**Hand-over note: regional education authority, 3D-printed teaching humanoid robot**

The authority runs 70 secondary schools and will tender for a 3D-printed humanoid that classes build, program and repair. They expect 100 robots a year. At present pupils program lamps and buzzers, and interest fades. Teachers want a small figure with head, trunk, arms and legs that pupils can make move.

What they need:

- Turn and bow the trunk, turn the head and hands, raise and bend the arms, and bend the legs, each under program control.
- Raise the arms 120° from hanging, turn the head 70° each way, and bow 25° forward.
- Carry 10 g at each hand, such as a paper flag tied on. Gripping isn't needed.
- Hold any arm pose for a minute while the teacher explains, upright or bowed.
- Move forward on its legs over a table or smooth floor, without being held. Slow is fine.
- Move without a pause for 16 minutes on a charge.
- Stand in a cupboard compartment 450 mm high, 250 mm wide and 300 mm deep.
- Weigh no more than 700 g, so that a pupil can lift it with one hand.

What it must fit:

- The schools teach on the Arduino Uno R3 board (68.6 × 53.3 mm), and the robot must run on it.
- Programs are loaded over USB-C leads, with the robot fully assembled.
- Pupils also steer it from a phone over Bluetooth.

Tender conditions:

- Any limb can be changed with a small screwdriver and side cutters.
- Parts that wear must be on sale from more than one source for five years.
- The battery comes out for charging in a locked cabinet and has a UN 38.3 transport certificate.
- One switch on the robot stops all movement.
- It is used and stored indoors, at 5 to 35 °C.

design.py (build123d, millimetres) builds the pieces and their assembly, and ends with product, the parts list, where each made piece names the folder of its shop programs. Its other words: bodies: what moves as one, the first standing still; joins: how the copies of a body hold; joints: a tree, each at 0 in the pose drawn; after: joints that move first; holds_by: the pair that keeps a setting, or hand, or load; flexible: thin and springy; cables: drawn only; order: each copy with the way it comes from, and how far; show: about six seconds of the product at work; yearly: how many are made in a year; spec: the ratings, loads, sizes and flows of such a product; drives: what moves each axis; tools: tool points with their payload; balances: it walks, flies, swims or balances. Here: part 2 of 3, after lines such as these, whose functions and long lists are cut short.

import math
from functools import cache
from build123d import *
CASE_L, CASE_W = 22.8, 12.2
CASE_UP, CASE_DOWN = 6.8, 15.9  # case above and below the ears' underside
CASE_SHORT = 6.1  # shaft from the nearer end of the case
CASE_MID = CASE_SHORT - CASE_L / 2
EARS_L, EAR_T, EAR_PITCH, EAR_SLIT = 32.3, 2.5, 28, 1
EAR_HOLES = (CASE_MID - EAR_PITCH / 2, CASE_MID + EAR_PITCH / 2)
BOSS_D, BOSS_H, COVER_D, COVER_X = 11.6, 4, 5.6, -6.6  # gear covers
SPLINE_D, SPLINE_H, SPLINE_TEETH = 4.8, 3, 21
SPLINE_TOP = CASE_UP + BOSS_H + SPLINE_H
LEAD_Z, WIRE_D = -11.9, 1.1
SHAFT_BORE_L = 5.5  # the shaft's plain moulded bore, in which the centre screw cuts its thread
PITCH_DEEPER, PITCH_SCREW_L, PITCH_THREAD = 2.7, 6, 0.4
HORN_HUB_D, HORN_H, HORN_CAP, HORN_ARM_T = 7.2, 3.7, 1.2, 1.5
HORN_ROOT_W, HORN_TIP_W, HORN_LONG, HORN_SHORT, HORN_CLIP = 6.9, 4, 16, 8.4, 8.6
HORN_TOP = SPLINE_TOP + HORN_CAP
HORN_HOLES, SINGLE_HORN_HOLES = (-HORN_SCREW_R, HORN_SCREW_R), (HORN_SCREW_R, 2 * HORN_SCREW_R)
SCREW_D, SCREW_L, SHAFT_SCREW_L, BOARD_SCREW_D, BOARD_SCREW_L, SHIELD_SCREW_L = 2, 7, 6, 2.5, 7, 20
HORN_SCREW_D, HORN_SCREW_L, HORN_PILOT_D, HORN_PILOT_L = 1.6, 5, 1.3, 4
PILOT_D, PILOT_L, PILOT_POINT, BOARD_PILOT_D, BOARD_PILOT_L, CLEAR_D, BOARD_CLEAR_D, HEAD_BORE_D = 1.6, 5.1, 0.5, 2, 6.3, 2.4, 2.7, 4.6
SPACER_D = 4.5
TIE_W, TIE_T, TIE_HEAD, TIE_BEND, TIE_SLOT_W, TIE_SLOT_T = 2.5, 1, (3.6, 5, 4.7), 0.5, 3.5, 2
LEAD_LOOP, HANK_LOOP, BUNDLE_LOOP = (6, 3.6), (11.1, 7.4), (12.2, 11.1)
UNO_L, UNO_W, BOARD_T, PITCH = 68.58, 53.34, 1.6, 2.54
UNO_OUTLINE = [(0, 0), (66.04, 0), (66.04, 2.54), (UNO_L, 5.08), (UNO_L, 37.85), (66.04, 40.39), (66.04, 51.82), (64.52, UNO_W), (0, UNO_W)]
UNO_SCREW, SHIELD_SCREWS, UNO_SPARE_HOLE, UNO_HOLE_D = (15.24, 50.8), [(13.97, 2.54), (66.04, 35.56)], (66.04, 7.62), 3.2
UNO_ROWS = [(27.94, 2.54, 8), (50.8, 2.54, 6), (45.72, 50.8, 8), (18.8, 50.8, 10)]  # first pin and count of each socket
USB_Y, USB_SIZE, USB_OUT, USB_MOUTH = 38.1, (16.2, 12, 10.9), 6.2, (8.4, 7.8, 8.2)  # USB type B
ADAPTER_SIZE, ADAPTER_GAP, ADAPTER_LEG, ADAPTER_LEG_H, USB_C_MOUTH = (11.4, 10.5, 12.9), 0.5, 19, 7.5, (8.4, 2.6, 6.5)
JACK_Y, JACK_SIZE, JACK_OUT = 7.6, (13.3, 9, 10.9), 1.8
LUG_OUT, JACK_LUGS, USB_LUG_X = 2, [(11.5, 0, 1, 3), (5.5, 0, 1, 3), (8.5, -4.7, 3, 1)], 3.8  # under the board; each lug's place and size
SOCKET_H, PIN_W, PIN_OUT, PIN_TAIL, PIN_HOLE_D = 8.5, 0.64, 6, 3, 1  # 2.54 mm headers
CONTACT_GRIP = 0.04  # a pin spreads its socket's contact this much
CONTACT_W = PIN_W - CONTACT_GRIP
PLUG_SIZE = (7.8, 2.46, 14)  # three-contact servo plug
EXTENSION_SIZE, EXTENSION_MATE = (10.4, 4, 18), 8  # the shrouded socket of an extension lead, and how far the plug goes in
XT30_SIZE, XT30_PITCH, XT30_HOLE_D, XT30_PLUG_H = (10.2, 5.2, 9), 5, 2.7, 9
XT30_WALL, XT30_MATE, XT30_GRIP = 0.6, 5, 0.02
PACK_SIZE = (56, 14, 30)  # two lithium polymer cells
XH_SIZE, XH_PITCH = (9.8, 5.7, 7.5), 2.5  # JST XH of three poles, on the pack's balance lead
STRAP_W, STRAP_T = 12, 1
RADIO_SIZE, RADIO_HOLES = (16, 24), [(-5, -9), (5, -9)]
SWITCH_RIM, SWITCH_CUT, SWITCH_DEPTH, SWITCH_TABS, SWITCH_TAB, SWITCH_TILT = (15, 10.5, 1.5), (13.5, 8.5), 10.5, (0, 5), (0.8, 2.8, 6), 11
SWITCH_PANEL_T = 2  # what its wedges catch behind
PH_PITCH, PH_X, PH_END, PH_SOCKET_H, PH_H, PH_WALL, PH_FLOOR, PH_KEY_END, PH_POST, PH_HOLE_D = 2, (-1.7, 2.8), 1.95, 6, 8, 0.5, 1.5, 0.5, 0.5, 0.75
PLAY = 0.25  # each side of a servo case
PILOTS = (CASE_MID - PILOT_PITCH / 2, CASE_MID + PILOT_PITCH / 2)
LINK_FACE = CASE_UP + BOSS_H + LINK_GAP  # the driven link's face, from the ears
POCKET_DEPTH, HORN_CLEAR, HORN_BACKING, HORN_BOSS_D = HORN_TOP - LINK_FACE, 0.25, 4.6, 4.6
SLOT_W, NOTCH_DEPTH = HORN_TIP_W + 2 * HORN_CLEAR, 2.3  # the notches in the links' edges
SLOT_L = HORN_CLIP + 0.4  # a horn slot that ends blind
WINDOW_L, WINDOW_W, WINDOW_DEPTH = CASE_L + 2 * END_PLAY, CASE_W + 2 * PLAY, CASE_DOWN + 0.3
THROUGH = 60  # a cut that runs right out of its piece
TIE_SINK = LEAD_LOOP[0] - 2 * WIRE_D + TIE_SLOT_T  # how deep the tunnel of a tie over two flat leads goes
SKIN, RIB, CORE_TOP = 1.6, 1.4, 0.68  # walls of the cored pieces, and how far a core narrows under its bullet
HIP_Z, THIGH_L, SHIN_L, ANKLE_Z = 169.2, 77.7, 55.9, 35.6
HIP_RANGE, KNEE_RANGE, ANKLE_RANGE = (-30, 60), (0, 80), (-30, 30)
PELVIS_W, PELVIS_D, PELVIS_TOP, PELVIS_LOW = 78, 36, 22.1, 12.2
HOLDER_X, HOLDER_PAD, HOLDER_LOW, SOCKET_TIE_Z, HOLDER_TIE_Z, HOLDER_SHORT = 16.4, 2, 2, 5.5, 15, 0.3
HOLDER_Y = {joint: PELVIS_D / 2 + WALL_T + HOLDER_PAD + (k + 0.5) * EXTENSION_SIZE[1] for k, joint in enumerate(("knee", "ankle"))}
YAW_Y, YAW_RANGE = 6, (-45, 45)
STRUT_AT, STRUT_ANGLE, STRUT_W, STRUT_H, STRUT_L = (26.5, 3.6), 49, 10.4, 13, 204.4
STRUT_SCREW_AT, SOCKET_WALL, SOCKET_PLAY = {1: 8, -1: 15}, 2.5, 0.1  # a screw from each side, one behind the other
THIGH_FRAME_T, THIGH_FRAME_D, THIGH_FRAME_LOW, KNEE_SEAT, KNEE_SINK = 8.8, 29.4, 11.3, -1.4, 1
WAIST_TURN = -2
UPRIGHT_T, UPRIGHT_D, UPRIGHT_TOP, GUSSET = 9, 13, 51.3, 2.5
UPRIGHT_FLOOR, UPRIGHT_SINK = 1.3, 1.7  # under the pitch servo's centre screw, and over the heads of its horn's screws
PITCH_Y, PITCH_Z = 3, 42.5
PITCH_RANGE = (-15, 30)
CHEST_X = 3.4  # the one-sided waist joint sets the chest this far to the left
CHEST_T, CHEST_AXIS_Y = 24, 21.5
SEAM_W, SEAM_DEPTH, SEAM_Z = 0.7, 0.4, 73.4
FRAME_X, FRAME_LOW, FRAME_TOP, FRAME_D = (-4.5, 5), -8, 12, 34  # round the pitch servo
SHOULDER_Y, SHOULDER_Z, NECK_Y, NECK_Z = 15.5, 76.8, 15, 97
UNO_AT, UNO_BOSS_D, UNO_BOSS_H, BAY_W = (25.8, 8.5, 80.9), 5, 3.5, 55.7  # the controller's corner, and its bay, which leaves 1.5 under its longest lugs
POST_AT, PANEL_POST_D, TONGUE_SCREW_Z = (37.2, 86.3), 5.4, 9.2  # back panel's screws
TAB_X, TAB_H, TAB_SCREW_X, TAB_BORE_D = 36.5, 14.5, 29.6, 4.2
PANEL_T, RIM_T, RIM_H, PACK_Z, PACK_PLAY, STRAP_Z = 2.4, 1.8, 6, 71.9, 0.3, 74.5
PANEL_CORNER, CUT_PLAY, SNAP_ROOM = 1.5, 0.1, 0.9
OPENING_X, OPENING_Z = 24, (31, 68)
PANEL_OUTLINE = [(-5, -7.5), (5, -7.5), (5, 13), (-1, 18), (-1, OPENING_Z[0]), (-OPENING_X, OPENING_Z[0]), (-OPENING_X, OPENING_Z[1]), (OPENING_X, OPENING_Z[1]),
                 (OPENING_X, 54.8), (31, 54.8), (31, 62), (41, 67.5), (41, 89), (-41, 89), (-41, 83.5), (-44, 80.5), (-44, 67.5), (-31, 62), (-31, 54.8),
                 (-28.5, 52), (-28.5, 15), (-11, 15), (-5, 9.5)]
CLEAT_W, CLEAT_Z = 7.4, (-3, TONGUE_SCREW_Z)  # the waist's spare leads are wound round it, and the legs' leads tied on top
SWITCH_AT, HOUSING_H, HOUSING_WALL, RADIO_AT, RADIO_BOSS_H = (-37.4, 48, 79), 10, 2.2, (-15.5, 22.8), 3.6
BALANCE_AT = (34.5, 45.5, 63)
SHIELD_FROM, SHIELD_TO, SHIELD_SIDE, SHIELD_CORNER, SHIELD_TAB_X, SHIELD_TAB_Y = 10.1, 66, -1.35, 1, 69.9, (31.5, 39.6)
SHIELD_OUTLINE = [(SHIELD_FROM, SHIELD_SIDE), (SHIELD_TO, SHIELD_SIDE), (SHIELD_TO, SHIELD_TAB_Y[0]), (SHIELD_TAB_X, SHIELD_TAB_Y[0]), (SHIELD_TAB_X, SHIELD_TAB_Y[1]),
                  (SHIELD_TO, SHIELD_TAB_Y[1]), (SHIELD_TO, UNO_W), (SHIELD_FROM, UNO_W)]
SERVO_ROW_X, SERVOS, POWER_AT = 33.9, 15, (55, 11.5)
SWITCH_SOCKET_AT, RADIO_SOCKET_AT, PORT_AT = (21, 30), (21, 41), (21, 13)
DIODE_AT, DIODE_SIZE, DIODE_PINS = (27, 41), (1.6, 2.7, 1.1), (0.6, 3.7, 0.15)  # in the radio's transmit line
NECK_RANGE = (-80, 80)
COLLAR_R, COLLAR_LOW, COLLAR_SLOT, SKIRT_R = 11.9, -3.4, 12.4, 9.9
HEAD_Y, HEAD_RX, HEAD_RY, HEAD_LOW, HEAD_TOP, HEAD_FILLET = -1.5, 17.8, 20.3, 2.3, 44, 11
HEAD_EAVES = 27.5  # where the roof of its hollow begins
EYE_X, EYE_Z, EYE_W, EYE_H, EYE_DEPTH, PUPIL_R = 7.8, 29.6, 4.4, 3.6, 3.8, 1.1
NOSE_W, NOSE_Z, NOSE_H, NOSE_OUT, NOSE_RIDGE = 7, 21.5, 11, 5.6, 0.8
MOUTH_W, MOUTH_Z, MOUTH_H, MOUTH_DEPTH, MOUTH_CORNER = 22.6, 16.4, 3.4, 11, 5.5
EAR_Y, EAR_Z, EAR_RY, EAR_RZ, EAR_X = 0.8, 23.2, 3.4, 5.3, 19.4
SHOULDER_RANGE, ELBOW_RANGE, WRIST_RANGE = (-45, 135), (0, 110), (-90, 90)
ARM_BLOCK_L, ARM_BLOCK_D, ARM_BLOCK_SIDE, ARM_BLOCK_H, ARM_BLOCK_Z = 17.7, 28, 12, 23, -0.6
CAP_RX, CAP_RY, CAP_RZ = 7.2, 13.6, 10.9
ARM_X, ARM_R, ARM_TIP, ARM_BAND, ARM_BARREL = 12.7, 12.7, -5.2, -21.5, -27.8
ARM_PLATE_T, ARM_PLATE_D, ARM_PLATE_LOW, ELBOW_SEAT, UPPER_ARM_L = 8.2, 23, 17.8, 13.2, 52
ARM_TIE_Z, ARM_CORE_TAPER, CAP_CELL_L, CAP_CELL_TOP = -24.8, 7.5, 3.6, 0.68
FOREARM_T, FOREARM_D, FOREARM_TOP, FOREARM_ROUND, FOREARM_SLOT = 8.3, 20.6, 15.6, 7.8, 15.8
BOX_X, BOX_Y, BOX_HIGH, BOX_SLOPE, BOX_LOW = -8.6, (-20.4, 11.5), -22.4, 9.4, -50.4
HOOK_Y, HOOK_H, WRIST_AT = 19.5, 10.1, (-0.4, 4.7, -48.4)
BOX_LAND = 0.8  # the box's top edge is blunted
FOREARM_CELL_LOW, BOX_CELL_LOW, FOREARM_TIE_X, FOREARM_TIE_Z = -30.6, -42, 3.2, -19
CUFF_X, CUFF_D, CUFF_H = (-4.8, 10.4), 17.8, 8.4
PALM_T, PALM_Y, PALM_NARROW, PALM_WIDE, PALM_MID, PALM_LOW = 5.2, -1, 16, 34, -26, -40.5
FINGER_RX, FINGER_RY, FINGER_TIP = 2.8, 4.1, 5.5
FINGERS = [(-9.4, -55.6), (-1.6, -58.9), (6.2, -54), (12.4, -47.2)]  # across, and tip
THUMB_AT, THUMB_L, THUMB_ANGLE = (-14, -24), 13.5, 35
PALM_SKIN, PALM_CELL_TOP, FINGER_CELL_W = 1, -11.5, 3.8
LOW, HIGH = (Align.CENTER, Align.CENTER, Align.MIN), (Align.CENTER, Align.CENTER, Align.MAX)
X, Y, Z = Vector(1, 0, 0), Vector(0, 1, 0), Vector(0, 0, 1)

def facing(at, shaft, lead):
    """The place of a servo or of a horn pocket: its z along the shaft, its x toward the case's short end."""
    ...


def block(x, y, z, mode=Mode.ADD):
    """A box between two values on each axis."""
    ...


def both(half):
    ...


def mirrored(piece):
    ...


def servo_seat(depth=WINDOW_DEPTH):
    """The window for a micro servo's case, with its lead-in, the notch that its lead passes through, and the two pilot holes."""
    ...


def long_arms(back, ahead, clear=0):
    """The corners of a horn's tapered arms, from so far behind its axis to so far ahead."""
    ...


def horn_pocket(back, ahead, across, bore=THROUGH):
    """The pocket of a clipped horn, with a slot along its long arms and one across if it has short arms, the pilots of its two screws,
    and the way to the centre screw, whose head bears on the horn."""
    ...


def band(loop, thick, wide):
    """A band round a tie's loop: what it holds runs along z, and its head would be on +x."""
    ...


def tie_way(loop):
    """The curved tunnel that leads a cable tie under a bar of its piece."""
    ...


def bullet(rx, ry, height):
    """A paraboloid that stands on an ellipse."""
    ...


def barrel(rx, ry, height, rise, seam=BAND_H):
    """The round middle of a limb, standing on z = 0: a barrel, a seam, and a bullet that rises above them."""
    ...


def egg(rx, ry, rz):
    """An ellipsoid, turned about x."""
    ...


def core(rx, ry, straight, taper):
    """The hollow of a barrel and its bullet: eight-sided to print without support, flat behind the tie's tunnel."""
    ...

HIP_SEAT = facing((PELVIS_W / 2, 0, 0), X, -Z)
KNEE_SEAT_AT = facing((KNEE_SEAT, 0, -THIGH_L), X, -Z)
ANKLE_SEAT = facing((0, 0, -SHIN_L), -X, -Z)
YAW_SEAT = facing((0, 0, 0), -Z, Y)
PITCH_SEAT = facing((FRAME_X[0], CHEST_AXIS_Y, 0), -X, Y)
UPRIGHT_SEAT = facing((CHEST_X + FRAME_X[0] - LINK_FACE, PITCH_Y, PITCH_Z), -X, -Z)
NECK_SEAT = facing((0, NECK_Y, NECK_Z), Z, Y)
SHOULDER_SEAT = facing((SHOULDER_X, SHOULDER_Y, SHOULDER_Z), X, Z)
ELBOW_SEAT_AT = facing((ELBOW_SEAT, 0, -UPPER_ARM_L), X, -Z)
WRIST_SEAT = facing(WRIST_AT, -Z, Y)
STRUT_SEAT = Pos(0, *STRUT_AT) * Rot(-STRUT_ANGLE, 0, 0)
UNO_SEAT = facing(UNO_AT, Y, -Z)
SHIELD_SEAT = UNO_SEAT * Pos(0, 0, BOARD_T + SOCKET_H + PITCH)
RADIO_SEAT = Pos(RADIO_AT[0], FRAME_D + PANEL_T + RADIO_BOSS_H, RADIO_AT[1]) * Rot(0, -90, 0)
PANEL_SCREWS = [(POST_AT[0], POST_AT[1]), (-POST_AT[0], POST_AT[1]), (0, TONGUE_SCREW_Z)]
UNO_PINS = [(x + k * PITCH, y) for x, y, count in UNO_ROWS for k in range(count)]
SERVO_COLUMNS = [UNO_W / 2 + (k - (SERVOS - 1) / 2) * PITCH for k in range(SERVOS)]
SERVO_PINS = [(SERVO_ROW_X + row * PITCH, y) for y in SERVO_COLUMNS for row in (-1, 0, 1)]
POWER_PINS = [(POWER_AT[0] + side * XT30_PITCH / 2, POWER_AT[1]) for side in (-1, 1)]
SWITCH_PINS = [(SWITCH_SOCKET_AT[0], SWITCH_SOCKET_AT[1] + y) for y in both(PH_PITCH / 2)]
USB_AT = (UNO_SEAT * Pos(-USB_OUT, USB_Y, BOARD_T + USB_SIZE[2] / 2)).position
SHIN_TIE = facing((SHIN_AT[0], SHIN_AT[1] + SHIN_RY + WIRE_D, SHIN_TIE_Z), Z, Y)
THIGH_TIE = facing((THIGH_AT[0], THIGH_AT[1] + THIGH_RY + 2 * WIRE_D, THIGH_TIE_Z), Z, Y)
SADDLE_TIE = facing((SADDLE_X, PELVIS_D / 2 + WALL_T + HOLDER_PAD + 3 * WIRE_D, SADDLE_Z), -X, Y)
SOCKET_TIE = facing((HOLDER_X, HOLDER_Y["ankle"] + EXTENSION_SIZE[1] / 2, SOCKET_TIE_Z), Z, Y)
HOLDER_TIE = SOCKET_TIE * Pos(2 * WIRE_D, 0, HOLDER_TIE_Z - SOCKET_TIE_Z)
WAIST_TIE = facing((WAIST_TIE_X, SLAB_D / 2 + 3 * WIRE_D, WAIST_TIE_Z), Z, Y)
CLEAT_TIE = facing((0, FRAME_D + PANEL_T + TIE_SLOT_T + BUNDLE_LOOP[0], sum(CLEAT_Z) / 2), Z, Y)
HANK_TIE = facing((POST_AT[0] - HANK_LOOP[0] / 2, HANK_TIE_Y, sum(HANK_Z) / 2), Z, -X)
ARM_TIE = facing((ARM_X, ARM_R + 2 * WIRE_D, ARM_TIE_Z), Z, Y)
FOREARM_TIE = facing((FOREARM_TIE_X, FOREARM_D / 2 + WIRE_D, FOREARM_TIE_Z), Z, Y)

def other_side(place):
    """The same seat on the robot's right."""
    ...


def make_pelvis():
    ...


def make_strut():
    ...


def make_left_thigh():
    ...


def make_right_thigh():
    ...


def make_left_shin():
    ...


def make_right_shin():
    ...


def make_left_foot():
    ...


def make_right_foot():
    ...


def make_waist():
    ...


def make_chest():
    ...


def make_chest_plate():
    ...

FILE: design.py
@cache
def make_back_panel():
    """Carries pack, switch and radio over the shield, and the cleat for the lower leads."""
    face = Plane(origin=(0, FRAME_D + PANEL_T, 0), x_dir=X, z_dir=-Y)
    with BuildPart() as panel:
        with BuildSketch(face) as outline:
            Polygon(*PANEL_OUTLINE, align=None)
            fillet(outline.vertices(), PANEL_CORNER)
        extrude(amount=PANEL_T)
        with BuildSketch(face):  # cradle of the pack, open at both ends for the strap, and below for fingers
            with Locations((0, PACK_Z)):
                RectangleRounded(PACK_SIZE[0] + 2 * (PACK_PLAY + RIM_T), PACK_SIZE[2] + 2 * (PACK_PLAY + RIM_T), RIM_T)
                Rectangle(PACK_SIZE[0] + 2 * PACK_PLAY, PACK_SIZE[2] + 2 * PACK_PLAY, mode=Mode.SUBTRACT)
                Rectangle(2 * OPENING_X, PACK_SIZE[0], align=(Align.CENTER, Align.MAX), mode=Mode.SUBTRACT)
            with Locations((0, STRAP_Z)):
                Rectangle(2 * PACK_SIZE[0], STRAP_W + 2, mode=Mode.SUBTRACT)
            add(outline.sketch_local, mode=Mode.INTERSECT)
        extrude(amount=-RIM_H)
        with BuildSketch(face):  # cleat
            with Locations((0, sum(CLEAT_Z) / 2)):
                SlotCenterToCenter(CLEAT_Z[1] - CLEAT_Z[0], CLEAT_W, rotation=90)
            with Locations((0, TONGUE_SCREW_Z)):
                Circle(HEAD_BORE_D / 2, mode=Mode.SUBTRACT)
        extrude(amount=2 * WIRE_D - TIE_SLOT_T - BUNDLE_LOOP[0])
        with Locations(CLEAT_TIE):
            add(tie_way(BUNDLE_LOOP), mode=Mode.SUBTRACT)
        with Locations(SWITCH_AT):  # housing of the switch, which looks upward, so that the press goes into the feet
            block(both(SWITCH_CUT[1] / 2 + HOUSING_WALL), (FRAME_D + PANEL_T - SWITCH_AT[1], SWITCH_CUT[0] / 2 + SNAP_ROOM + HOUSING_WALL), (-HOUSING_H, 0))
            block(both(SWITCH_CUT[1] / 2), both(SWITCH_CUT[0] / 2 + CUT_PLAY), (-HOUSING_H, 0), Mode.SUBTRACT)
            block(both(SWITCH_CUT[1] / 2), both(SWITCH_CUT[0] / 2 + SNAP_ROOM), (-HOUSING_H, -SWITCH_PANEL_T), Mode.SUBTRACT)
        with Locations(*[RADIO_SEAT * facing((x, -PANEL_T - RADIO_BOSS_H, z), Y, X) for x, z in RADIO_HOLES]):
            Cylinder(UNO_BOSS_D / 2, PANEL_T + RADIO_BOSS_H, align=LOW)
            Cylinder(PILOT_D / 2, PANEL_T + RADIO_BOSS_H, align=LOW, mode=Mode.SUBTRACT)
        with BuildSketch(face):
            with Locations(*[(x, STRAP_Z) for x in both(PACK_SIZE[0] / 2 + STRAP_T / 2)]):
                Rectangle(STRAP_T + 1, STRAP_W + 1)
            with Locations(*PANEL_SCREWS):
                Circle(CLEAR_D / 2)
        extrude(amount=PANEL_T, mode=Mode.SUBTRACT)
    return panel.part


@cache
def make_head():
    face_y = HEAD_Y - HEAD_RY
    chin = [(HEAD_LOW + HEAD_FILLET - (HEAD_FILLET - RIB) * math.sin(a), HEAD_FILLET - (HEAD_FILLET - RIB) * math.cos(a)) for a in map(math.radians, (20, 10, 0))]
    with BuildPart() as hollow:  # round the driver's tube and behind mouth and eyes; its roof runs up to the tube with no flat, so no support is built inside
        for z, less in (*chin, (HEAD_EAVES, RIB)):
            with BuildSketch(Plane(origin=(0, HEAD_Y, z))):
                Ellipse(HEAD_RX - less, HEAD_RY - less)
        with BuildSketch(Plane.XY.offset(HEAD_TOP - SKIN)):
            Ellipse(HEAD_BORE_D / 2 + RIB - 0.2, HEAD_BORE_D / 2 + RIB - 0.1)
        loft(ruled=True)
        Cylinder(HEAD_BORE_D / 2 + RIB, HEAD_TOP, align=LOW, mode=Mode.SUBTRACT)
        block(both(HEAD_RX), (face_y, face_y + EYE_DEPTH + SKIN), (0, HEAD_TOP), Mode.SUBTRACT)
        block(both(HEAD_RX), (face_y, face_y + MOUTH_DEPTH + SKIN), (0, MOUTH_Z + MOUTH_H / 2 + SKIN), Mode.SUBTRACT)
    with BuildPart() as head:
        with BuildSketch(Plane(origin=(0, HEAD_Y, HEAD_LOW))):
            Ellipse(HEAD_RX, HEAD_RY)
        extrude(amount=HEAD_TOP - HEAD_LOW)
        fillet(head.faces().filter_by(Plane.XY).edges(), HEAD_FILLET)
        with Locations((0, 0, COLLAR_LOW)):
            Cylinder(COLLAR_R, HEAD_FILLET, align=LOW)
            Cylinder(SKIRT_R, -COLLAR_LOW, align=LOW, mode=Mode.SUBTRACT)
            Box(THROUGH, SLOT_W, -COLLAR_LOW, align=LOW, mode=Mode.SUBTRACT)
            Box(SLOT_W, THROUGH, -COLLAR_LOW, align=LOW, mode=Mode.SUBTRACT)
        with BuildSketch(Plane.YZ):  # ears
            with Locations((EAR_Y, EAR_Z)):
                Ellipse(EAR_RY, EAR_RZ)
        extrude(amount=EAR_X, both=True)
        with BuildSketch(Plane(origin=(0, face_y, NOSE_Z))):  # nose
            Polygon((-NOSE_W / 2, 1), (-NOSE_RIDGE / 2, -NOSE_OUT), (NOSE_RIDGE / 2, -NOSE_OUT), (NOSE_W / 2, 1), align=None)
        with BuildSketch(Plane(origin=(0, face_y, NOSE_Z + NOSE_H))):
            Polygon((-NOSE_RIDGE, 1), (-NOSE_RIDGE / 2, -0.2), (NOSE_RIDGE / 2, -0.2), (NOSE_RIDGE, 1), align=None)
        loft(ruled=True)
        with BuildSketch(Plane(origin=(0, face_y, EYE_Z), x_dir=X, z_dir=Y)):  # eyes
            with GridLocations(2 * EYE_X, 0, 2, 1):
                Ellipse(EYE_W / 2, EYE_H / 2)
        extrude(amount=EYE_DEPTH, mode=Mode.SUBTRACT)
        with Locations(*[(x, face_y + EYE_DEPTH, EYE_Z) for x in both(EYE_X)]):  # pupils
            Sphere(PUPIL_R)
        block(both(MOUTH_W / 2), (face_y - 1, face_y + MOUTH_DEPTH), (MOUTH_Z - MOUTH_H / 2, MOUTH_Z + MOUTH_H / 2), Mode.SUBTRACT)
        # the mouth's corners are blunted to a bead's width
        block(both(HEAD_RX), (face_y, face_y + MOUTH_CORNER), (MOUTH_Z - MOUTH_H / 2, MOUTH_Z + MOUTH_H / 2), Mode.SUBTRACT)
        # the centre screw is driven through the crown
        with Locations(facing((0, 0, 0), Z, Y)):
            add(horn_pocket(COLLAR_SLOT, COLLAR_SLOT, COLLAR_SLOT), mode=Mode.SUBTRACT)
        add(hollow.part, mode=Mode.SUBTRACT)
    return head.part


@cache
def make_left_upper_arm():
    round_z = -UPPER_ARM_L - ARM_PLATE_LOW + ARM_PLATE_D / 2
    half = [(0, -ARM_BLOCK_H / 2), (ARM_BLOCK_D / 2, -ARM_BLOCK_SIDE / 2), (ARM_BLOCK_D / 2, ARM_BLOCK_SIDE / 2)]
    hexagon = half + [(-y, -z) for y, z in half]
    inner, neck = 1 - 2 * SKIN / ARM_BLOCK_H, 1 - 4 * SKIN / ARM_BLOCK_H
    with BuildPart() as hollow:  # in block and cap, round the centre screw's tube and a rib for the horn's screws
        for x, size in ((POCKET_DEPTH + SKIN, inner), (ARM_BLOCK_L - 2 * SKIN, inner), (ARM_BLOCK_L, neck), (ARM_BLOCK_L + CAP_CELL_L, neck * CAP_CELL_TOP)):
            with BuildSketch(Plane(origin=(x, 0, ARM_BLOCK_Z), x_dir=Y, z_dir=X)):
                Polygon(*[(size * y, size * z) for y, z in hexagon], align=None)
        loft(ruled=True)
        Cylinder(HEAD_BORE_D / 2 + RIB, THROUGH, rotation=(0, 90, 0), mode=Mode.SUBTRACT)
        block((0, POCKET_DEPTH + HORN_BACKING), both(HORN_BOSS_D / 2), both(ARM_BLOCK_H), Mode.SUBTRACT)
    with BuildPart() as arm:
        with BuildSketch(Plane(origin=(0, 0, ARM_BLOCK_Z), x_dir=Y, z_dir=X)):
            Polygon(*hexagon, align=None)
        extrude(amount=ARM_BLOCK_L)
        with Locations((ARM_BLOCK_L, 0, ARM_BLOCK_Z)):
            add(egg(CAP_RX, CAP_RY, CAP_RZ))
        with Locations((ARM_X, 0, ARM_BARREL)):
            add(barrel(ARM_R, ARM_R, ARM_BAND - ARM_BARREL, ARM_TIP - ARM_BAND))
        with BuildSketch(Plane.YZ.offset(ELBOW_SEAT)):
            with Locations((0, round_z)):
                Circle(ARM_PLATE_D / 2)
                Rectangle(ARM_PLATE_D, ARM_BARREL - round_z, align=(Align.CENTER, Align.MIN))
        extrude(amount=-ARM_PLATE_T)
        with Locations(facing((0, 0, 0), X, Z)):
            add(horn_pocket(SLOT_L, THROUGH, THROUGH), mode=Mode.SUBTRACT)
        with Locations(ELBOW_SEAT_AT):
            add(servo_seat(), mode=Mode.SUBTRACT)
        with Locations(ARM_TIE):
            add(tie_way(LEAD_LOOP), mode=Mode.SUBTRACT)
        with Locations((ARM_X, 0, ARM_BARREL)):
            add(core(ARM_R, ARM_R, ARM_BAND - ARM_BARREL, ARM_CORE_TAPER), mode=Mode.SUBTRACT)
        add(hollow.part, mode=Mode.SUBTRACT)
    return arm.part


@cache
def make_right_upper_arm():
    return mirrored(make_left_upper_arm())


@cache
def make_left_forearm():
    with BuildPart() as forearm:
        with BuildSketch(Plane.YZ):
            with Locations((0, FOREARM_TOP - FOREARM_ROUND)):
                Ellipse(FOREARM_D / 2, FOREARM_ROUND)
                Rectangle(FOREARM_D, FOREARM_TOP - FOREARM_ROUND - BOX_LOW, align=(Align.CENTER, Align.MAX))
        extrude(amount=FOREARM_T)
        with BuildSketch(Plane.XZ.offset(-BOX_Y[0])) as box:
            Polygon((BOX_X, BOX_LOW), (FOREARM_T, BOX_LOW), (FOREARM_T, BOX_HIGH - BOX_SLOPE), (BOX_X + BOX_LAND, BOX_HIGH), (BOX_X, BOX_HIGH), align=None)
        extrude(amount=BOX_Y[0] - BOX_Y[1])
        block((BOX_X, FOREARM_T), (BOX_Y[1], HOOK_Y), (BOX_LOW, BOX_LOW + HOOK_H))
        with Locations(facing((0, 0, 0), X, -Z)):
            add(horn_pocket(THROUGH, FOREARM_SLOT, THROUGH), mode=Mode.SUBTRACT)
        with Locations(WRIST_SEAT):
            add(servo_seat(), mode=Mode.SUBTRACT)
            block((CASE_MID - EARS_L / 2 - PLAY, CASE_MID + EARS_L / 2 + PLAY), both(WINDOW_W / 2), (0, EAR_T), Mode.SUBTRACT)
            # open behind, for the lead
            block((0, THROUGH), both(WINDOW_W / 2), (-WINDOW_DEPTH, WRIST_AT[2] - BOX_LOW - HOOK_H), Mode.SUBTRACT)
        with Locations(*[(FOREARM_T / 2, y, FOREARM_TOP - FOREARM_ROUND) for y in both(FOREARM_D / 2)]):  # seams where the round top begins
            Box(FOREARM_T, 2 * SEAM_DEPTH, SEAM_W, mode=Mode.SUBTRACT)
        with Locations(FOREARM_TIE):
            add(tie_way(LEAD_LOOP), mode=Mode.SUBTRACT)
        # cells in the plate, beside the horn's slots and the tie's tunnel, and in the front of the box
        with BuildSketch(Plane.YZ.offset(RIB)):
            with Locations((0, -HORN_HUB_D / 2 - RIB)):
                Rectangle(FOREARM_D - 2 * RIB, -FOREARM_CELL_LOW - HORN_HUB_D / 2 - RIB, align=(Align.CENTER, Align.MAX))
            Rectangle(HORN_ROOT_W + 2 * RIB, 2 * (FOREARM_SLOT + RIB), mode=Mode.SUBTRACT)
            with Locations((FOREARM_D / 2, FOREARM_TIE_Z)):
                Rectangle(2 * (TIE_SINK + WIRE_D + RIB), TIE_SLOT_W + 2 * SKIN, mode=Mode.SUBTRACT)
        extrude(amount=FOREARM_T - 2 * RIB, mode=Mode.SUBTRACT)
        with BuildSketch(Plane.XZ.offset(-BOX_Y[0] - RIB)):
            add(box.sketch_local)
            offset(amount=-RIB, kind=Kind.INTERSECTION)
            with Locations((0, BOX_CELL_LOW)):
                Rectangle(THROUGH, THROUGH, align=(Align.CENTER, Align.MAX), mode=Mode.SUBTRACT)
        extrude(amount=BOX_Y[0] + 2 * RIB - (WRIST_AT[1] + CASE_MID - WINDOW_L / 2), mode=Mode.SUBTRACT)
    return forearm.part


@cache
def make_right_forearm():
    return mirrored(make_left_forearm())


@cache
def make_left_hand():
    mid = CUFF_X[1] - PALM_T / 2
    with BuildPart() as hand:
        for y, tip in FINGERS:
            with BuildSketch(Plane(origin=(mid, y, PALM_MID - 2))):
                Ellipse(FINGER_RX, FINGER_RY)
            extrude(amount=tip + FINGER_TIP - PALM_MID + 2)
            with Locations(Location((mid, y, tip + FINGER_TIP), (180, 0, 0))):
                add(bullet(FINGER_RX - 0.1, FINGER_RY - 0.3, FINGER_TIP))
        with Locations(Location((mid, *THUMB_AT), (180 - THUMB_ANGLE, 0, 0))):
            add(bullet(FINGER_RX, FINGER_RY, THUMB_L))
        block((mid - PALM_T / 2, CUFF_X[1]), both(THROUGH), (-2 * THROUGH, 0), Mode.INTERSECT)
        with BuildSketch(Plane(origin=(CUFF_X[1], PALM_Y, 0), x_dir=Y, z_dir=X)) as palm:
            Polygon((0, PALM_LOW), (PALM_NARROW / 2, PALM_LOW), (PALM_WIDE / 2, PALM_MID), (PALM_NARROW / 2 - 0.2, -CUFF_H), (0, -CUFF_H), align=None)
            mirror(about=Plane.YZ)
        extrude(amount=-PALM_T)
        block(CUFF_X, both(CUFF_D / 2), (-CUFF_H, 0))
        with Locations(facing((0, 0, 0), -Z, Y)):
            add(horn_pocket(THROUGH, THROUGH, THROUGH, CUFF_H), mode=Mode.SUBTRACT)
        # cells run from the palm into the long fingers, with ribs in line with the gaps
        with BuildSketch(Plane(origin=(CUFF_X[1] - PALM_SKIN, PALM_Y, 0), x_dir=Y, z_dir=X)):
            add(palm.sketch_local)
            offset(amount=-RIB, kind=Kind.INTERSECTION)
            for y, tip in FINGERS[:3]:
                with Locations((y - PALM_Y, PALM_MID)):
                    Rectangle(FINGER_CELL_W, PALM_MID - tip - FINGER_TIP, align=(Align.CENTER, Align.MAX))
            Rectangle(PALM_WIDE, -2 * PALM_CELL_TOP, mode=Mode.SUBTRACT)
            with Locations(*[((a[0] + b[0]) / 2 - PALM_Y, PALM_MID) for a, b in zip(FINGERS, FINGERS[1:3])]):
                Rectangle(RIB, THROUGH, mode=Mode.SUBTRACT)
        extrude(amount=2 * PALM_SKIN - PALM_T, mode=Mode.SUBTRACT)
    return hand.part


@cache
def make_right_hand():
    return mirrored(make_left_hand())


@cache
def make_servo_shield():
    """The bare board that plugs onto the controller (Arduino R3 pin pattern)."""
    with BuildPart() as board:
        with BuildSketch() as outline:
            Polygon(*SHIELD_OUTLINE, align=None)
            fillet(outline.vertices(), SHIELD_CORNER)
            with Locations(*SHIELD_SCREWS):
                Circle(UNO_HOLE_D / 2, mode=Mode.SUBTRACT)
            with Locations(*UNO_PINS, *SERVO_PINS):
                Circle(PIN_HOLE_D / 2, mode=Mode.SUBTRACT)
            with Locations(*POWER_PINS):
                Circle(XT30_HOLE_D / 2, mode=Mode.SUBTRACT)
            with Locations(*SWITCH_PINS):
                Circle(PH_HOLE_D / 2, mode=Mode.SUBTRACT)
            with Locations(RADIO_SOCKET_AT, PORT_AT), GridLocations(0, PH_PITCH, 1, 4):
                Circle(PH_HOLE_D / 2, mode=Mode.SUBTRACT)
        extrude(amount=BOARD_T)
    return board.part


# ================================================================ bought pieces
def servo_case(deeper):
    lead = LEAD_Z - deeper
    with BuildPart() as case:
        block((CASE_SHORT - CASE_L, CASE_SHORT), both(CASE_W / 2), (-CASE_DOWN - deeper, CASE_UP))
        fillet(case.edges().filter_by(Axis.Z), 0.6)
        with BuildSketch():
            with Locations((CASE_MID, 0)):
                RectangleRounded(EARS_L, CASE_W, 1)
            with Locations(*[(x, 0) for x in EAR_HOLES]):
                Circle(SCREW_D / 2 + 0.1, mode=Mode.SUBTRACT)
            with Locations(*[(CASE_MID + x, 0) for x in both(EARS_L / 2)]):
                Rectangle(EARS_L - EAR_PITCH, EAR_SLIT, mode=Mode.SUBTRACT)
        extrude(amount=EAR_T)
        with Locations((0, 0, CASE_UP)):
            Cylinder(BOSS_D / 2, BOSS_H, align=LOW)
            with Locations((COVER_X, 0)):
                Cylinder(COVER_D / 2, BOSS_H, align=LOW)
        with Locations((0, 0, CASE_UP + BOSS_H)):
            Hole(SPLINE_D / 2 + 0.05, BOSS_H)
        block((CASE_SHORT - 1.5, CASE_SHORT), both(1.5 * WIRE_D + 0.1), (lead - WIRE_D / 2 - 0.1, lead + WIRE_D / 2 + 0.1), Mode.SUBTRACT)
    return case.part


@cache
def make_servo_case():
    return servo_case(0)


@cache
def make_pitch_servo_case():
    return servo_case(PITCH_DEEPER)


def spline_teeth():
    """The section of the 21-tooth spline."""
    with BuildSketch() as teeth:
        radii = (SPLINE_D / 2, SPLINE_D / 2 - 0.25)
        Polygon(*[(radii[k % 2] * math.cos(k * math.pi / SPLINE_TEETH), radii[k % 2] * math.sin(k * math.pi / SPLINE_TEETH)) for k in range(2 * SPLINE_TEETH)], align=None)
    return teeth.sketch


def servo_output(bore):
    with BuildPart() as output:
        with Locations((0, 0, CASE_UP + 0.1)):
            Cylinder(SPLINE_D / 2, BOSS_H, align=LOW)
        with BuildSketch(Plane.XY.offset(SPLINE_TOP)):
            add(spline_teeth())
        extrude(amount=-SPLINE_H)
        with Locations((0, 0, SPLINE_TOP)):
            Hole(bore / 2, SHAFT_BORE_L)
    return output.part


@cache
def make_servo_output():
    return servo_output(PILOT_D)


@cache
def make_pitch_servo_output():
    return servo_output(SCREW_D)

def horn(arms):
    with BuildPart() as piece:
        with BuildSketch(Plane.XY.offset(HORN_TOP)):
            if arms == 1:
                Polygon(*long_arms(0, HORN_LONG - HORN_TIP_W / 2), align=None)
                with Locations((HORN_LONG - HORN_TIP_W / 2, 0)):
                    Circle(HORN_TIP_W / 2)
                with Locations(*[(r, 0) for r in SINGLE_HORN_HOLES]):
                    Circle(PILOT_D / 2, mode=Mode.SUBTRACT)
            else:
                Polygon(*long_arms(HORN_CLIP, HORN_CLIP), align=None)
                with Locations(*[(r, 0) for r in HORN_HOLES]):
                    Circle(HORN_PILOT_D / 2, mode=Mode.SUBTRACT)
            if arms == 4:
                SlotOverall(2 * HORN_SHORT, HORN_TIP_W, rotation=90)
        extrude(amount=-HORN_ARM_T)
        with Locations((0, 0, HORN_TOP)):
            Cylinder(HORN_HUB_D / 2, HORN_H, align=HIGH)
            Hole(CLEAR_D / 2)
        with BuildSketch(Plane.XY.offset(SPLINE_TOP)):
            add(spline_teeth())
        extrude(amount=-SPLINE_H, mode=Mode.SUBTRACT)
    return piece.part


@cache
def make_cross_horn():
    return horn(4)


@cache
def make_double_horn():
    return horn(2)


@cache
def make_single_horn():
    return horn(1)


def pan_screw(d, length, head_d, head_h, point):
    with BuildPart() as screw:
        Cylinder(head_d / 2, head_h, align=LOW)
        fillet(screw.edges().sort_by(Axis.Z)[-1], head_h / 2)
        Cylinder(d / 2, length - point, align=HIGH)
        with Locations((0, 0, point - length)):
            Cone(d / 2 - 0.5 * point, d / 2, point, align=HIGH)
        with Locations((0, 0, head_h)):
            Box(head_d / 2, d / 4, head_h / 2, align=HIGH, mode=Mode.SUBTRACT)
            Box(d / 4, head_d / 2, head_h / 2, align=HIGH, mode=Mode.SUBTRACT)
    return screw.part


@cache
def make_tapping_screw():
    return pan_screw(SCREW_D, SCREW_L, 3.8, 1.66, 1.6)


@cache
def make_shaft_screw():
    return pan_screw(SCREW_D, SHAFT_SCREW_L, 3.8, 1.66, 1.6)


@cache
def make_horn_screw():
    return pan_screw(HORN_SCREW_D, HORN_SCREW_L, 3, 1.33, 1.28)


@cache
def make_pitch_screw():
    return pan_screw(SCREW_D, PITCH_SCREW_L, 4, 1.6, 0.24)


@cache
def make_board_screw():
    return pan_screw(BOARD_SCREW_D, BOARD_SCREW_L, 4.8, 2.07, 2)


@cache
def make_shield_screw():
    return pan_screw(BOARD_SCREW_D, SHIELD_SCREW_L, 4.8, 2.07, 2)


@cache
def make_spacer():
    with BuildPart() as spacer:
        Cylinder(SPACER_D / 2, SOCKET_H + PITCH, align=LOW)
        Hole(BOARD_CLEAR_D / 2)
    return spacer.part


def cable_tie(loop):
    """Pulled tight, with its tail cut off."""
    with BuildPart() as tie:
        add(band(loop, TIE_T, TIE_W))
        Box(*TIE_HEAD, align=(Align.MIN, Align.CENTER, Align.CENTER))
    return tie.part


@cache
def make_lead_tie():
    return cable_tie(LEAD_LOOP)


@cache
def make_hank_tie():
    return cable_tie(HANK_LOOP)


@cache
def make_bundle_tie():
    return cable_tie(BUNDLE_LOOP)


@cache
def make_controller():
    top = BOARD_T
    with BuildPart() as uno:
        with BuildSketch():
            Polygon(*UNO_OUTLINE, align=None)
            with Locations(UNO_SCREW, *SHIELD_SCREWS, UNO_SPARE_HOLE):
                Circle(UNO_HOLE_D / 2, mode=Mode.SUBTRACT)
        extrude(amount=BOARD_T)
        for x, y, count in UNO_ROWS:
            block((x - PITCH / 2 + 0.1, x + (count - 0.5) * PITCH - 0.1), (y - PITCH / 2, y + PITCH / 2), (top, top + SOCKET_H))
        with Locations(*[(x, y, top + SOCKET_H) for x, y in UNO_PINS]):
            Box(CONTACT_W, CONTACT_W, PIN_OUT + 0.5, align=HIGH, mode=Mode.SUBTRACT)
        block((-USB_OUT, USB_SIZE[0] - USB_OUT), (USB_Y - USB_SIZE[1] / 2, USB_Y + USB_SIZE[1] / 2), (top, top + USB_SIZE[2]))
        with Locations(facing((-USB_OUT, USB_Y, top + USB_SIZE[2] / 2), X, Y)):
            Box(*USB_MOUTH, align=LOW, mode=Mode.SUBTRACT)
        block((-JACK_OUT, JACK_SIZE[0] - JACK_OUT), (JACK_Y - JACK_SIZE[1] / 2, JACK_Y + JACK_SIZE[1] / 2), (top, top + JACK_SIZE[2]))
        with Locations(facing((-JACK_OUT, JACK_Y, top + 6.4), X, Y)):
            Cylinder(3.15, 9, align=LOW, mode=Mode.SUBTRACT)
        block((28.5, 64), (11.5, 21.3), (top, top + 7.5))  # ATmega328P in its socket
        block((13, 24), (24, 28.5), (top, top + 3.6))  # crystal
        with Locations((18, 9, top), (25, 9, top)):  # capacitors
            Cylinder(3.1, 5.5, align=LOW)
        # what stands out of the underside: the sockets' tails, as long as those of its other parts, and the lugs of jack and USB socket
        with Locations(*UNO_PINS):
            Box(PIN_W, PIN_W, PIN_TAIL - BOARD_T, align=HIGH)
        for x, y, length, width in JACK_LUGS:
            with Locations((x, JACK_Y + y)):
                Box(length, width, LUG_OUT, align=HIGH)
        with Locations(*[(USB_LUG_X, USB_Y + y) for y in both(USB_SIZE[1] / 2)]):
            Cylinder(1, LUG_OUT, align=HIGH)
    return uno.part


@cache
def make_usb_adapter():
    top = ADAPTER_GAP + ADAPTER_SIZE[2]
    with BuildPart() as adapter:
        with Locations((0, 0, ADAPTER_GAP)):
            Box(*ADAPTER_SIZE, align=LOW)
        block(both(ADAPTER_SIZE[0] / 2), (0, ADAPTER_LEG), (top - ADAPTER_LEG_H, top))
        fillet(adapter.edges().filter_by(Axis.Y).group_by(Axis.Z)[-1], 1.5)
        with Locations((0, 0, ADAPTER_GAP)):
            Box(USB_MOUTH[0] + CONTACT_GRIP, USB_MOUTH[1] + CONTACT_GRIP, USB_MOUTH[2], align=HIGH)
        with BuildSketch(Plane(origin=(0, ADAPTER_LEG, top - ADAPTER_LEG_H / 2), x_dir=X, z_dir=Y)):
            SlotOverall(*USB_C_MOUTH[:2])
        extrude(amount=-USB_C_MOUTH[2], mode=Mode.SUBTRACT)
    return adapter.part


def header(bars, pins, below):
    """2.54 mm pin strips, their bars on z = 0; below: they hang under the board."""
    way = -1 if below else 1
    with BuildPart() as strip:
        for x, y in bars:
            block(x, y, (0, way * PITCH))
        with Locations(*[(x, y, way * (PITCH + PIN_OUT - PIN_TAIL) / 2) for x, y in pins]):
            Box(PIN_W, PIN_W, PITCH + PIN_OUT + PIN_TAIL)
    return strip.part


def strip(count):
    return header([((-PITCH / 2, (count - 0.5) * PITCH), both(PITCH / 2))], [(k * PITCH, 0) for k in range(count)], True)


@cache
def make_header_6():
    return strip(6)


@cache
def make_header_8():
    return strip(8)


@cache
def make_header_10():
    return strip(10)


@cache
def make_servo_header():
    return header([(both(1.5 * PITCH), both(SERVOS * PITCH / 2))], [(x - SERVO_ROW_X, y - UNO_W / 2) for x, y in SERVO_PINS], False)


@cache
def make_servo_plug():
    with BuildPart() as plug:
        Box(*PLUG_SIZE, align=LOW)
        chamfer(plug.edges().filter_by(Axis.Z).group_by(Axis.Y)[0], 0.6)
        with GridLocations(PITCH, 0, 3, 1):
            Box(CONTACT_W, CONTACT_W, PIN_OUT + 1, align=LOW, mode=Mode.SUBTRACT)
    return plug.part


@cache
def make_extension_socket():
    """The pins stand on z = 0, inside their shroud."""
    with BuildPart() as socket:
        with Locations((0, 0, EXTENSION_MATE)):
            Box(*EXTENSION_SIZE, align=HIGH)
        Box(PLUG_SIZE[0] + 0.2, PLUG_SIZE[1] + 0.2, EXTENSION_MATE, align=LOW, mode=Mode.SUBTRACT)
        with GridLocations(PITCH, 0, 3, 1):
            Box(PIN_W, PIN_W, PIN_OUT, align=LOW)
    return socket.part


def xt30_section(less):
    """Square at one end and round at the other, so that it goes in one way only."""
    with BuildSketch() as section:
        SlotOverall(XT30_SIZE[0] - 2 * less, XT30_SIZE[1] - 2 * less)
        Rectangle(XT30_SIZE[0] / 2 - less, XT30_SIZE[1] - 2 * less, align=(Align.MIN, Align.CENTER))
    return section.sketch


@cache
def make_power_socket():
    with BuildPart() as socket:
        extrude(xt30_section(0), amount=XT30_SIZE[2])
        with BuildSketch(Plane.XY.offset(XT30_SIZE[2])):
            add(xt30_section(XT30_WALL))
        extrude(amount=-XT30_MATE, mode=Mode.SUBTRACT)
        with GridLocations(XT30_PITCH, 0, 2, 1):
            Cylinder(XT30_HOLE_D / 2 - 0.1, PIN_TAIL, align=HIGH)
    return socket.part


@cache
def make_power_plug():
    with BuildPart() as plug:
        extrude(xt30_section(0), amount=XT30_PLUG_H)
        extrude(xt30_section(XT30_WALL - XT30_GRIP), amount=0.2 - XT30_MATE)
    return plug.part


def ph_socket(poles):
    half = (poles - 1) * PH_PITCH / 2
    with BuildPart() as socket:
        block(PH_X, both(half + PH_END), (0, PH_SOCKET_H))
        block((PH_X[0] + PH_WALL, PH_X[1] - PH_WALL), both(half + PH_END - PH_WALL), (PH_FLOOR, PH_SOCKET_H), Mode.SUBTRACT)
        block((PH_X[0], -PH_POST), both(half - PH_KEY_END), (PH_FLOOR, PH_SOCKET_H), Mode.SUBTRACT)
        with Locations((0, 0, -PIN_TAIL)), GridLocations(0, PH_PITCH, 1, poles):
            Box(PH_POST, PH_POST, PIN_TAIL + PH_SOCKET_H - 1, align=LOW)
    return socket.part


def ph_plug(poles):
    half, less = (poles - 1) * PH_PITCH / 2, PH_WALL + 0.1
    with BuildPart() as plug:
        block((PH_X[0] + less, PH_X[1] - less), both(half + PH_END - less), (PH_FLOOR, PH_H))
        block((PH_X[0], 0), both(half - PH_KEY_END - 0.1), (PH_FLOOR, PH_H))
        block(PH_X, both(half + PH_END), (PH_H - 1, PH_H))
        with GridLocations(0, PH_PITCH, 1, poles):
            Box(PH_POST - CONTACT_GRIP, PH_POST - CONTACT_GRIP, PH_SOCKET_H, align=LOW, mode=Mode.SUBTRACT)
    return plug.part


@cache
def make_switch_socket():
    return ph_socket(2)


@cache
def make_switch_plug():
    return ph_plug(2)


@cache
def make_signal_socket():
    return ph_socket(4)


@cache
def make_radio_plug():
    return ph_plug(4)


@cache
def make_diode():
    with BuildPart() as diode:
        Box(*DIODE_SIZE, align=LOW)
        Box(*DIODE_PINS, align=LOW)
    return diode.part


@cache
def make_balance_plug():
    with BuildPart() as plug:
        Box(*XH_SIZE, align=LOW)
        with GridLocations(XH_PITCH, 0, 3, 1):
            Box(CONTACT_W, CONTACT_W, PIN_OUT, align=LOW, mode=Mode.SUBTRACT)
    return plug.part


@cache
def make_battery_pack():
    with BuildPart() as pack:
        Box(*PACK_SIZE, align=(Align.CENTER, Align.MIN, Align.CENTER))
        fillet(pack.edges().filter_by(Axis.X), 2)
    return pack.part


@cache
def make_battery_strap():
    with BuildPart() as strap:
        with BuildSketch():
            with Locations((0, (PACK_SIZE[1] - PANEL_T) / 2)):
                RectangleRounded(PACK_SIZE[0] + 2 * STRAP_T, PACK_SIZE[1] + PANEL_T + 2 * STRAP_T, STRAP_T)
                Rectangle(PACK_SIZE[0], PACK_SIZE[1] + PANEL_T, mode=Mode.SUBTRACT)
        extrude(amount=STRAP_W / 2, both=True)
    return strap.part


@cache
def make_radio():
    with BuildPart() as radio:
        Box(RADIO_SIZE[0], BOARD_T, RADIO_SIZE[1], align=(Align.CENTER, Align.MIN, Align.CENTER))
        block(both(6.5), (BOARD_T, BOARD_T + 2.2), (-6, 6))  # the radio and its aerial
        block(both(5), (BOARD_T, BOARD_T + 4.5), (7, 12))  # where its lead is fixed
        with Locations(*[facing((x, 0, z), Y, X) for x, z in RADIO_HOLES]):
            Cylinder(CLEAR_D / 2, BOARD_T, align=LOW, mode=Mode.SUBTRACT)
    return radio.part


@cache
def make_power_switch():
    with BuildPart() as housing:
        Box(*SWITCH_RIM, align=LOW)
        fillet(housing.edges().filter_by(Axis.Z), 1)
        Box(SWITCH_CUT[0] - 0.3, SWITCH_CUT[1] - 0.3, SWITCH_DEPTH, align=HIGH)
        with BuildSketch(Plane.XZ):  # snap wedges
            end = SWITCH_CUT[0] / 2 - 0.2
            Polygon((end, -SWITCH_PANEL_T), (end + 0.75, -SWITCH_PANEL_T - 0.2), (end, -SWITCH_DEPTH * 0.65), align=None)
            mirror(about=Plane.YZ)
        extrude(amount=SWITCH_CUT[1] / 5, both=True)
        block(both(SWITCH_CUT[0] / 2 - 1.15), both(SWITCH_CUT[1] / 2 - 0.85), (-4.6, SWITCH_RIM[2]), Mode.SUBTRACT)
        with Locations(facing((0, 0, SWITCH_RIM[2] / 2), Y, X)):
            Cylinder(0.65, SWITCH_CUT[1] - 0.8, mode=Mode.SUBTRACT)
        with Locations(*[(x, 0, -SWITCH_DEPTH) for x in SWITCH_TABS]):
            Box(*SWITCH_TAB, align=HIGH)
    return housing.part


@cache
def make_switch_rocker():
    r, rise = SWITCH_CUT[0] / 2 - 1.3, math.tan(math.radians(SWITCH_TILT))
    with BuildPart() as rocker:
        with BuildSketch(Plane.XZ):
            Circle(r)
            Polygon((-r, -2), (r, -2), (r, 1.3 + r * rise), (0, 1.3), (-r, 1.3 + r * rise), align=None, mode=Mode.INTERSECT)
        extrude(amount=SWITCH_CUT[1] / 2 - 1, both=True)
        Cylinder(0.6, SWITCH_CUT[1] - 0.9, rotation=(90, 0, 0))
    return rocker.part


# ================================================================ where everything stands
SIDES = {"left": 1, "right": -1}
PELVIS = Pos(0, 0, HIP_Z)
WAIST = PELVIS * Pos(0, YAW_Y, PELVIS_TOP + LINK_FACE) * Rot(0, 0, WAIST_TURN)
CHEST = WAIST * Pos(CHEST_X, PITCH_Y - CHEST_AXIS_Y, PITCH_Z)
PLACE = {"pelvis": PELVIS, "waist": WAIST, "chest": CHEST, "head": CHEST * Pos(0, NECK_Y, NECK_Z + LINK_FACE)}
# joint, the body that it is on, the body that it moves, the body that holds the servo's case, the seat there, axis, range
JOINTS = [("waist yaw", "pelvis", "waist", "waist", YAW_SEAT, Z, YAW_RANGE),
          ("waist pitch", "waist", "chest", "chest", PITCH_SEAT, X, PITCH_RANGE),
          ("neck", "chest", "head", "chest", NECK_SEAT, Z, NECK_RANGE)]
LEG = [("hip", "thigh", HIP_SEAT, -X, HIP_RANGE), ("knee", "shin", KNEE_SEAT_AT, X, KNEE_RANGE), ("ankle", "foot", ANKLE_SEAT, -X, ANKLE_RANGE)]
ARM = [("shoulder", "upper arm", SHOULDER_SEAT, -X, SHOULDER_RANGE), ("elbow", "forearm", ELBOW_SEAT_AT, -X, ELBOW_RANGE), ("wrist", "hand", WRIST_SEAT, Z, WRIST_RANGE)]
for root, limb in (("pelvis", LEG), ("chest", ARM)):
    for side in SIDES:
        parent = root
        for joint, link, seat, axis, travel in limb:
            seat = seat if side == "left" else other_side(seat)
            PLACE[f"{side} {link}"] = PLACE[parent] * Pos((seat * Pos(0, 0, LINK_FACE + (KNEE_SINK if joint == "knee" else 0))).position)
            JOINTS.append((f"{side} {joint}", parent, f"{side} {link}", parent, seat, axis, travel))
            parent = f"{side} {link}"
NAMES = [joint[0] for joint in JOINTS]
SERVO = {name: PLACE[holder] * seat for name, _, _, holder, seat, _, _ in JOINTS}
SHAFT = {**SERVO, "waist yaw": SERVO["waist yaw"] * Rot(0, 0, WAIST_TURN), "waist pitch": SERVO["waist pitch"] * Rot(0, 0, 90)}
SINGLE_HORNS, DOUBLE_HORNS = ["waist pitch"], [name for name in NAMES if name.endswith(("knee", "ankle", "wrist"))]
SMALL_SERVOS = [name for name in NAMES if name != "waist pitch"]
CROSS_HORNS = [name for name in SMALL_SERVOS if name not in DOUBLE_HORNS]
# the leads' plugs in their order on the shield, from the robot's left
CHANNELS = ["left wrist", "left elbow", "left shoulder", "neck", "left hip", "left ankle", "left knee", "waist yaw", "waist pitch",
            "right knee", "right ankle", "right hip", "right shoulder", "right elbow", "right wrist"]
STRUT = PELVIS * STRUT_SEAT
UNO, SHIELD = CHEST * UNO_SEAT, CHEST * SHIELD_SEAT
PLUG = {name: SHIELD * Pos(SERVO_ROW_X, SERVO_COLUMNS[CHANNELS.index(name)], BOARD_T + PITCH) for name in NAMES}
EXTENSION = {f"{side} {joint}": PELVIS * facing((sign * HOLDER_X, y, HOLDER_LOW + EXTENSION_MATE), -Z, X) for side, sign in SIDES.items() for joint, y in HOLDER_Y.items()}
POWER, SWITCH_SOCKET, RADIO_SOCKET, PORT = (SHIELD * Pos(*at, BOARD_T) for at in (POWER_AT, SWITCH_SOCKET_AT, RADIO_SOCKET_AT, PORT_AT))
PACK = CHEST * Pos(0, FRAME_D + PANEL_T, PACK_Z)
RADIO = CHEST * RADIO_SEAT
SWITCH = CHEST * facing(SWITCH_AT, Z, -Y)
BALANCE = CHEST * facing(BALANCE_AT, Z, Y)
EAR_SCREWS = [SERVO[name] * Pos(x, 0, EAR_T) for name in NAMES for x in PILOTS]
CENTRE_SCREWS = {name: SHAFT[name] * Pos(0, 0, HORN_TOP + (0 if name in SMALL_SERVOS else UPRIGHT_FLOOR)) for name in NAMES}
HORN_SCREWS = {name: [SHAFT[name] * facing((r, 0, HORN_TOP - HORN_ARM_T), -Z, X) for r in HORN_HOLES] for name in SMALL_SERVOS}
HORN_SCREWS["waist pitch"] = [WAIST * UPRIGHT_SEAT * Pos(r, 0, UPRIGHT_T - UPRIGHT_SINK) for r in SINGLE_HORN_HOLES]
STRUT_SCREWS = [STRUT * facing((side * (STRUT_W / 2 + SOCKET_WALL), y, 0), X * side, Y) for side, y in STRUT_SCREW_AT.items()]
PLATE_SCREWS = [CHEST * facing((x, -EAR_T, SHOULDER_Z), -Y, X) for x in both(TAB_SCREW_X)]
BACK_SCREWS = [CHEST * facing((x, FRAME_D + PANEL_T, z), Y, X) for x, z in PANEL_SCREWS]
RADIO_SCREWS = [RADIO * facing((x, BOARD_T, z), Y, X) for x, z in RADIO_HOLES]
SCREWS = {"Tapping screw": [*EAR_SCREWS, *STRUT_SCREWS, *PLATE_SCREWS, *BACK_SCREWS, *RADIO_SCREWS, *HORN_SCREWS["waist pitch"]],
          "Shaft screw": [CENTRE_SCREWS[name] for name in SMALL_SERVOS], "Pitch screw": [CENTRE_SCREWS["waist pitch"]],
          "Horn screw": [place for name in SMALL_SERVOS for place in HORN_SCREWS[name]]}


def pair(body, seat):
    """The body and the place of a tie on the left, and of its fellow on the right."""
    bodies = [f"{side} {body}" if f"{side} {body}" in PLACE else body for side in SIDES]
    return [(on, PLACE[on] * at) for on, at in zip(bodies, (seat, other_side(seat)))]


TIES = {"Lead tie": [*pair("shin", SHIN_TIE), *pair("thigh", THIGH_TIE), *pair("pelvis", SADDLE_TIE), *pair("waist", WAIST_TIE), *pair("forearm", FOREARM_TIE), *pair("upper arm", ARM_TIE)],
        "Hank tie": pair("chest", HANK_TIE), "Bundle tie": [*pair("pelvis", SOCKET_TIE), *pair("pelvis", HOLDER_TIE), ("chest", CHEST * CLEAT_TIE)]}

if __name__ == "__main__":
    assembly = Compound(children=[
        PELVIS * make_pelvis(),  # Pelvis-1
        STRUT * make_strut(),  # Strut-1
        PLACE["left thigh"] * make_left_thigh(),  # Left thigh-1
        PLACE["right thigh"] * make_right_thigh(),  # Right thigh-1
        PLACE["left shin"] * make_left_shin(),  # Left shin-1
        PLACE["right shin"] * make_right_shin(),  # Right shin-1
        PLACE["left foot"] * make_left_foot(),  # Left foot-1
        PLACE["right foot"] * make_right_foot(),  # Right foot-1
        WAIST * make_waist(),  # Waist-1
        CHEST * make_chest(),  # Chest-1
        CHEST * make_chest_plate(),  # Chest plate-1
        CHEST * make_back_panel(),  # Back panel-1
        PLACE["head"] * make_head(),  # Head-1
        PLACE["left upper arm"] * make_left_upper_arm(),  # Left upper arm-1
        PLACE["right upper arm"] * make_right_upper_arm(),  # Right upper arm-1
        PLACE["left forearm"] * make_left_forearm(),  # Left forearm-1
        PLACE["right forearm"] * make_right_forearm(),  # Right forearm-1
        PLACE["left hand"] * make_left_hand(),  # Left hand-1
        PLACE["right hand"] * make_right_hand(),  # Right hand-1
        *[SERVO[name] * make_servo_case() for name in SMALL_SERVOS],  # Servo case
        *[SHAFT[name] * make_servo_output() for name in SMALL_SERVOS],  # Servo output
        SERVO["waist pitch"] * make_pitch_servo_case(),  # Pitch servo case-1
        SHAFT["waist pitch"] * make_pitch_servo_output(),  # Pitch servo output-1
        *[SHAFT[name] * make_cross_horn() for name in CROSS_HORNS],  # Cross horn
        *[SHAFT[name] * make_double_horn() for name in DOUBLE_HORNS],  # Double horn
        *[SHAFT[name] * make_single_horn() for name in SINGLE_HORNS],  # Single horn
        *[place * make_tapping_screw() for place in SCREWS["Tapping screw"]],  # Tapping screw
        *[place * make_shaft_screw() for place in SCREWS["Shaft screw"]],  # Shaft screw
        *[place * make_pitch_screw() for place in SCREWS["Pitch screw"]],  # Pitch screw
        *[place * make_horn_screw() for place in SCREWS["Horn screw"]],  # Horn screw
        *[place * make_lead_tie() for _, place in TIES["Lead tie"]],  # Lead tie
        *[place * make_hank_tie() for _, place in TIES["Hank tie"]],  # Hank tie
        *[place * make_bundle_tie() for _, place in TIES["Bundle tie"]],  # Bundle tie
        UNO * make_controller(),  # Controller-1
        UNO * Pos(*UNO_SCREW, BOARD_T) * make_board_screw(),  # Board screw-1
        CHEST * Pos(USB_AT) * make_usb_adapter(),  # USB adapter-1
        *[UNO * Pos(x, y, BOARD_T) * make_spacer() for x, y in SHIELD_SCREWS],  # Spacer
        *[SHIELD * Pos(x, y, BOARD_T) * make_shield_screw() for x, y in SHIELD_SCREWS],  # Shield screw
        SHIELD * make_servo_shield(),  # Servo shield-1
        *[SHIELD * Pos(x, y) * make_header_6() for x, y, count in UNO_ROWS if count == 6],  # Header 6
        *[SHIELD * Pos(x, y) * make_header_8() for x, y, count in UNO_ROWS if count == 8],  # Header 8
        *[SHIELD * Pos(x, y) * make_header_10() for x, y, count in UNO_ROWS if count == 10],  # Header 10
        SHIELD * Pos(SERVO_ROW_X, UNO_W / 2, BOARD_T) * make_servo_header(),  # Servo header-1
        *[place * make_servo_plug() for place in (*PLUG.values(), *EXTENSION.values())],  # Servo plug
        *[place * make_extension_socket() for place in EXTENSION.values()],  # Extension socket
        POWER * make_power_socket(),  # Power socket-1
        POWER * Pos(0, 0, XT30_SIZE[2]) * make_power_plug(),  # Power plug-1
        SWITCH_SOCKET * make_switch_socket(),  # Switch socket-1
        SWITCH_SOCKET * make_switch_plug(),  # Switch plug-1
        *[place * make_signal_socket() for place in (RADIO_SOCKET, PORT)],  # Signal socket
        RADIO_SOCKET * make_radio_plug(),  # Radio plug-1
        SHIELD * Pos(*DIODE_AT, BOARD_T) * make_diode(),  # Diode-1
        PACK * make_battery_pack(),  # Battery pack-1
        BALANCE * make_balance_plug(),  # Balance plug-1
        PACK * Pos(0, 0, STRAP_Z - PACK_Z) * make_battery_strap(),  # Battery strap-1
        RADIO * make_radio(),  # Radio-1
        SWITCH * make_power_switch(),  # Power switch-1
        SWITCH * Pos(0, 0, SWITCH_RIM[2] / 2) * Rot(0, SWITCH_TILT, 0) * make_switch_rocker(),  # Switch rocker-1
    ])

# ================================================================ the product
YELLOW, RED, GREY = "#e3c414 plastic", "#d01626 plastic", "#9ba1a5 plastic"
PRINTED = {"Pelvis": RED, "Strut": RED, "Chest plate": RED, "Waist": YELLOW, "Chest": YELLOW, "Back panel": YELLOW, "Head": YELLOW,
           **{f"{side.title()} {link}": RED if link in ("foot", "hand") else YELLOW for side in SIDES for _, link, *_ in LEG + ARM}}
SERVO_UNIT = "micro servo SG90 class, 9 g, nylon gears, 4.8 to 6 V, 0.18 to 0.22 N m"
PITCH_UNIT = "micro servo SH-0255MG class, 16 g, metal gears, 4.8 to 6 V, 0.30 to 0.38 N m"
TIE_UNIT = "cable tie 2.5 x 100, nylon, 80 N"
SWITCH_UNIT = "snap-in rocker switch KCD11, 15 x 10.5, on-off, 3 A"
PACK_UNIT = "lithium polymer battery pack 2S, 7.4 V, 0.85 Ah, 20 C, with protection board and thermistor"
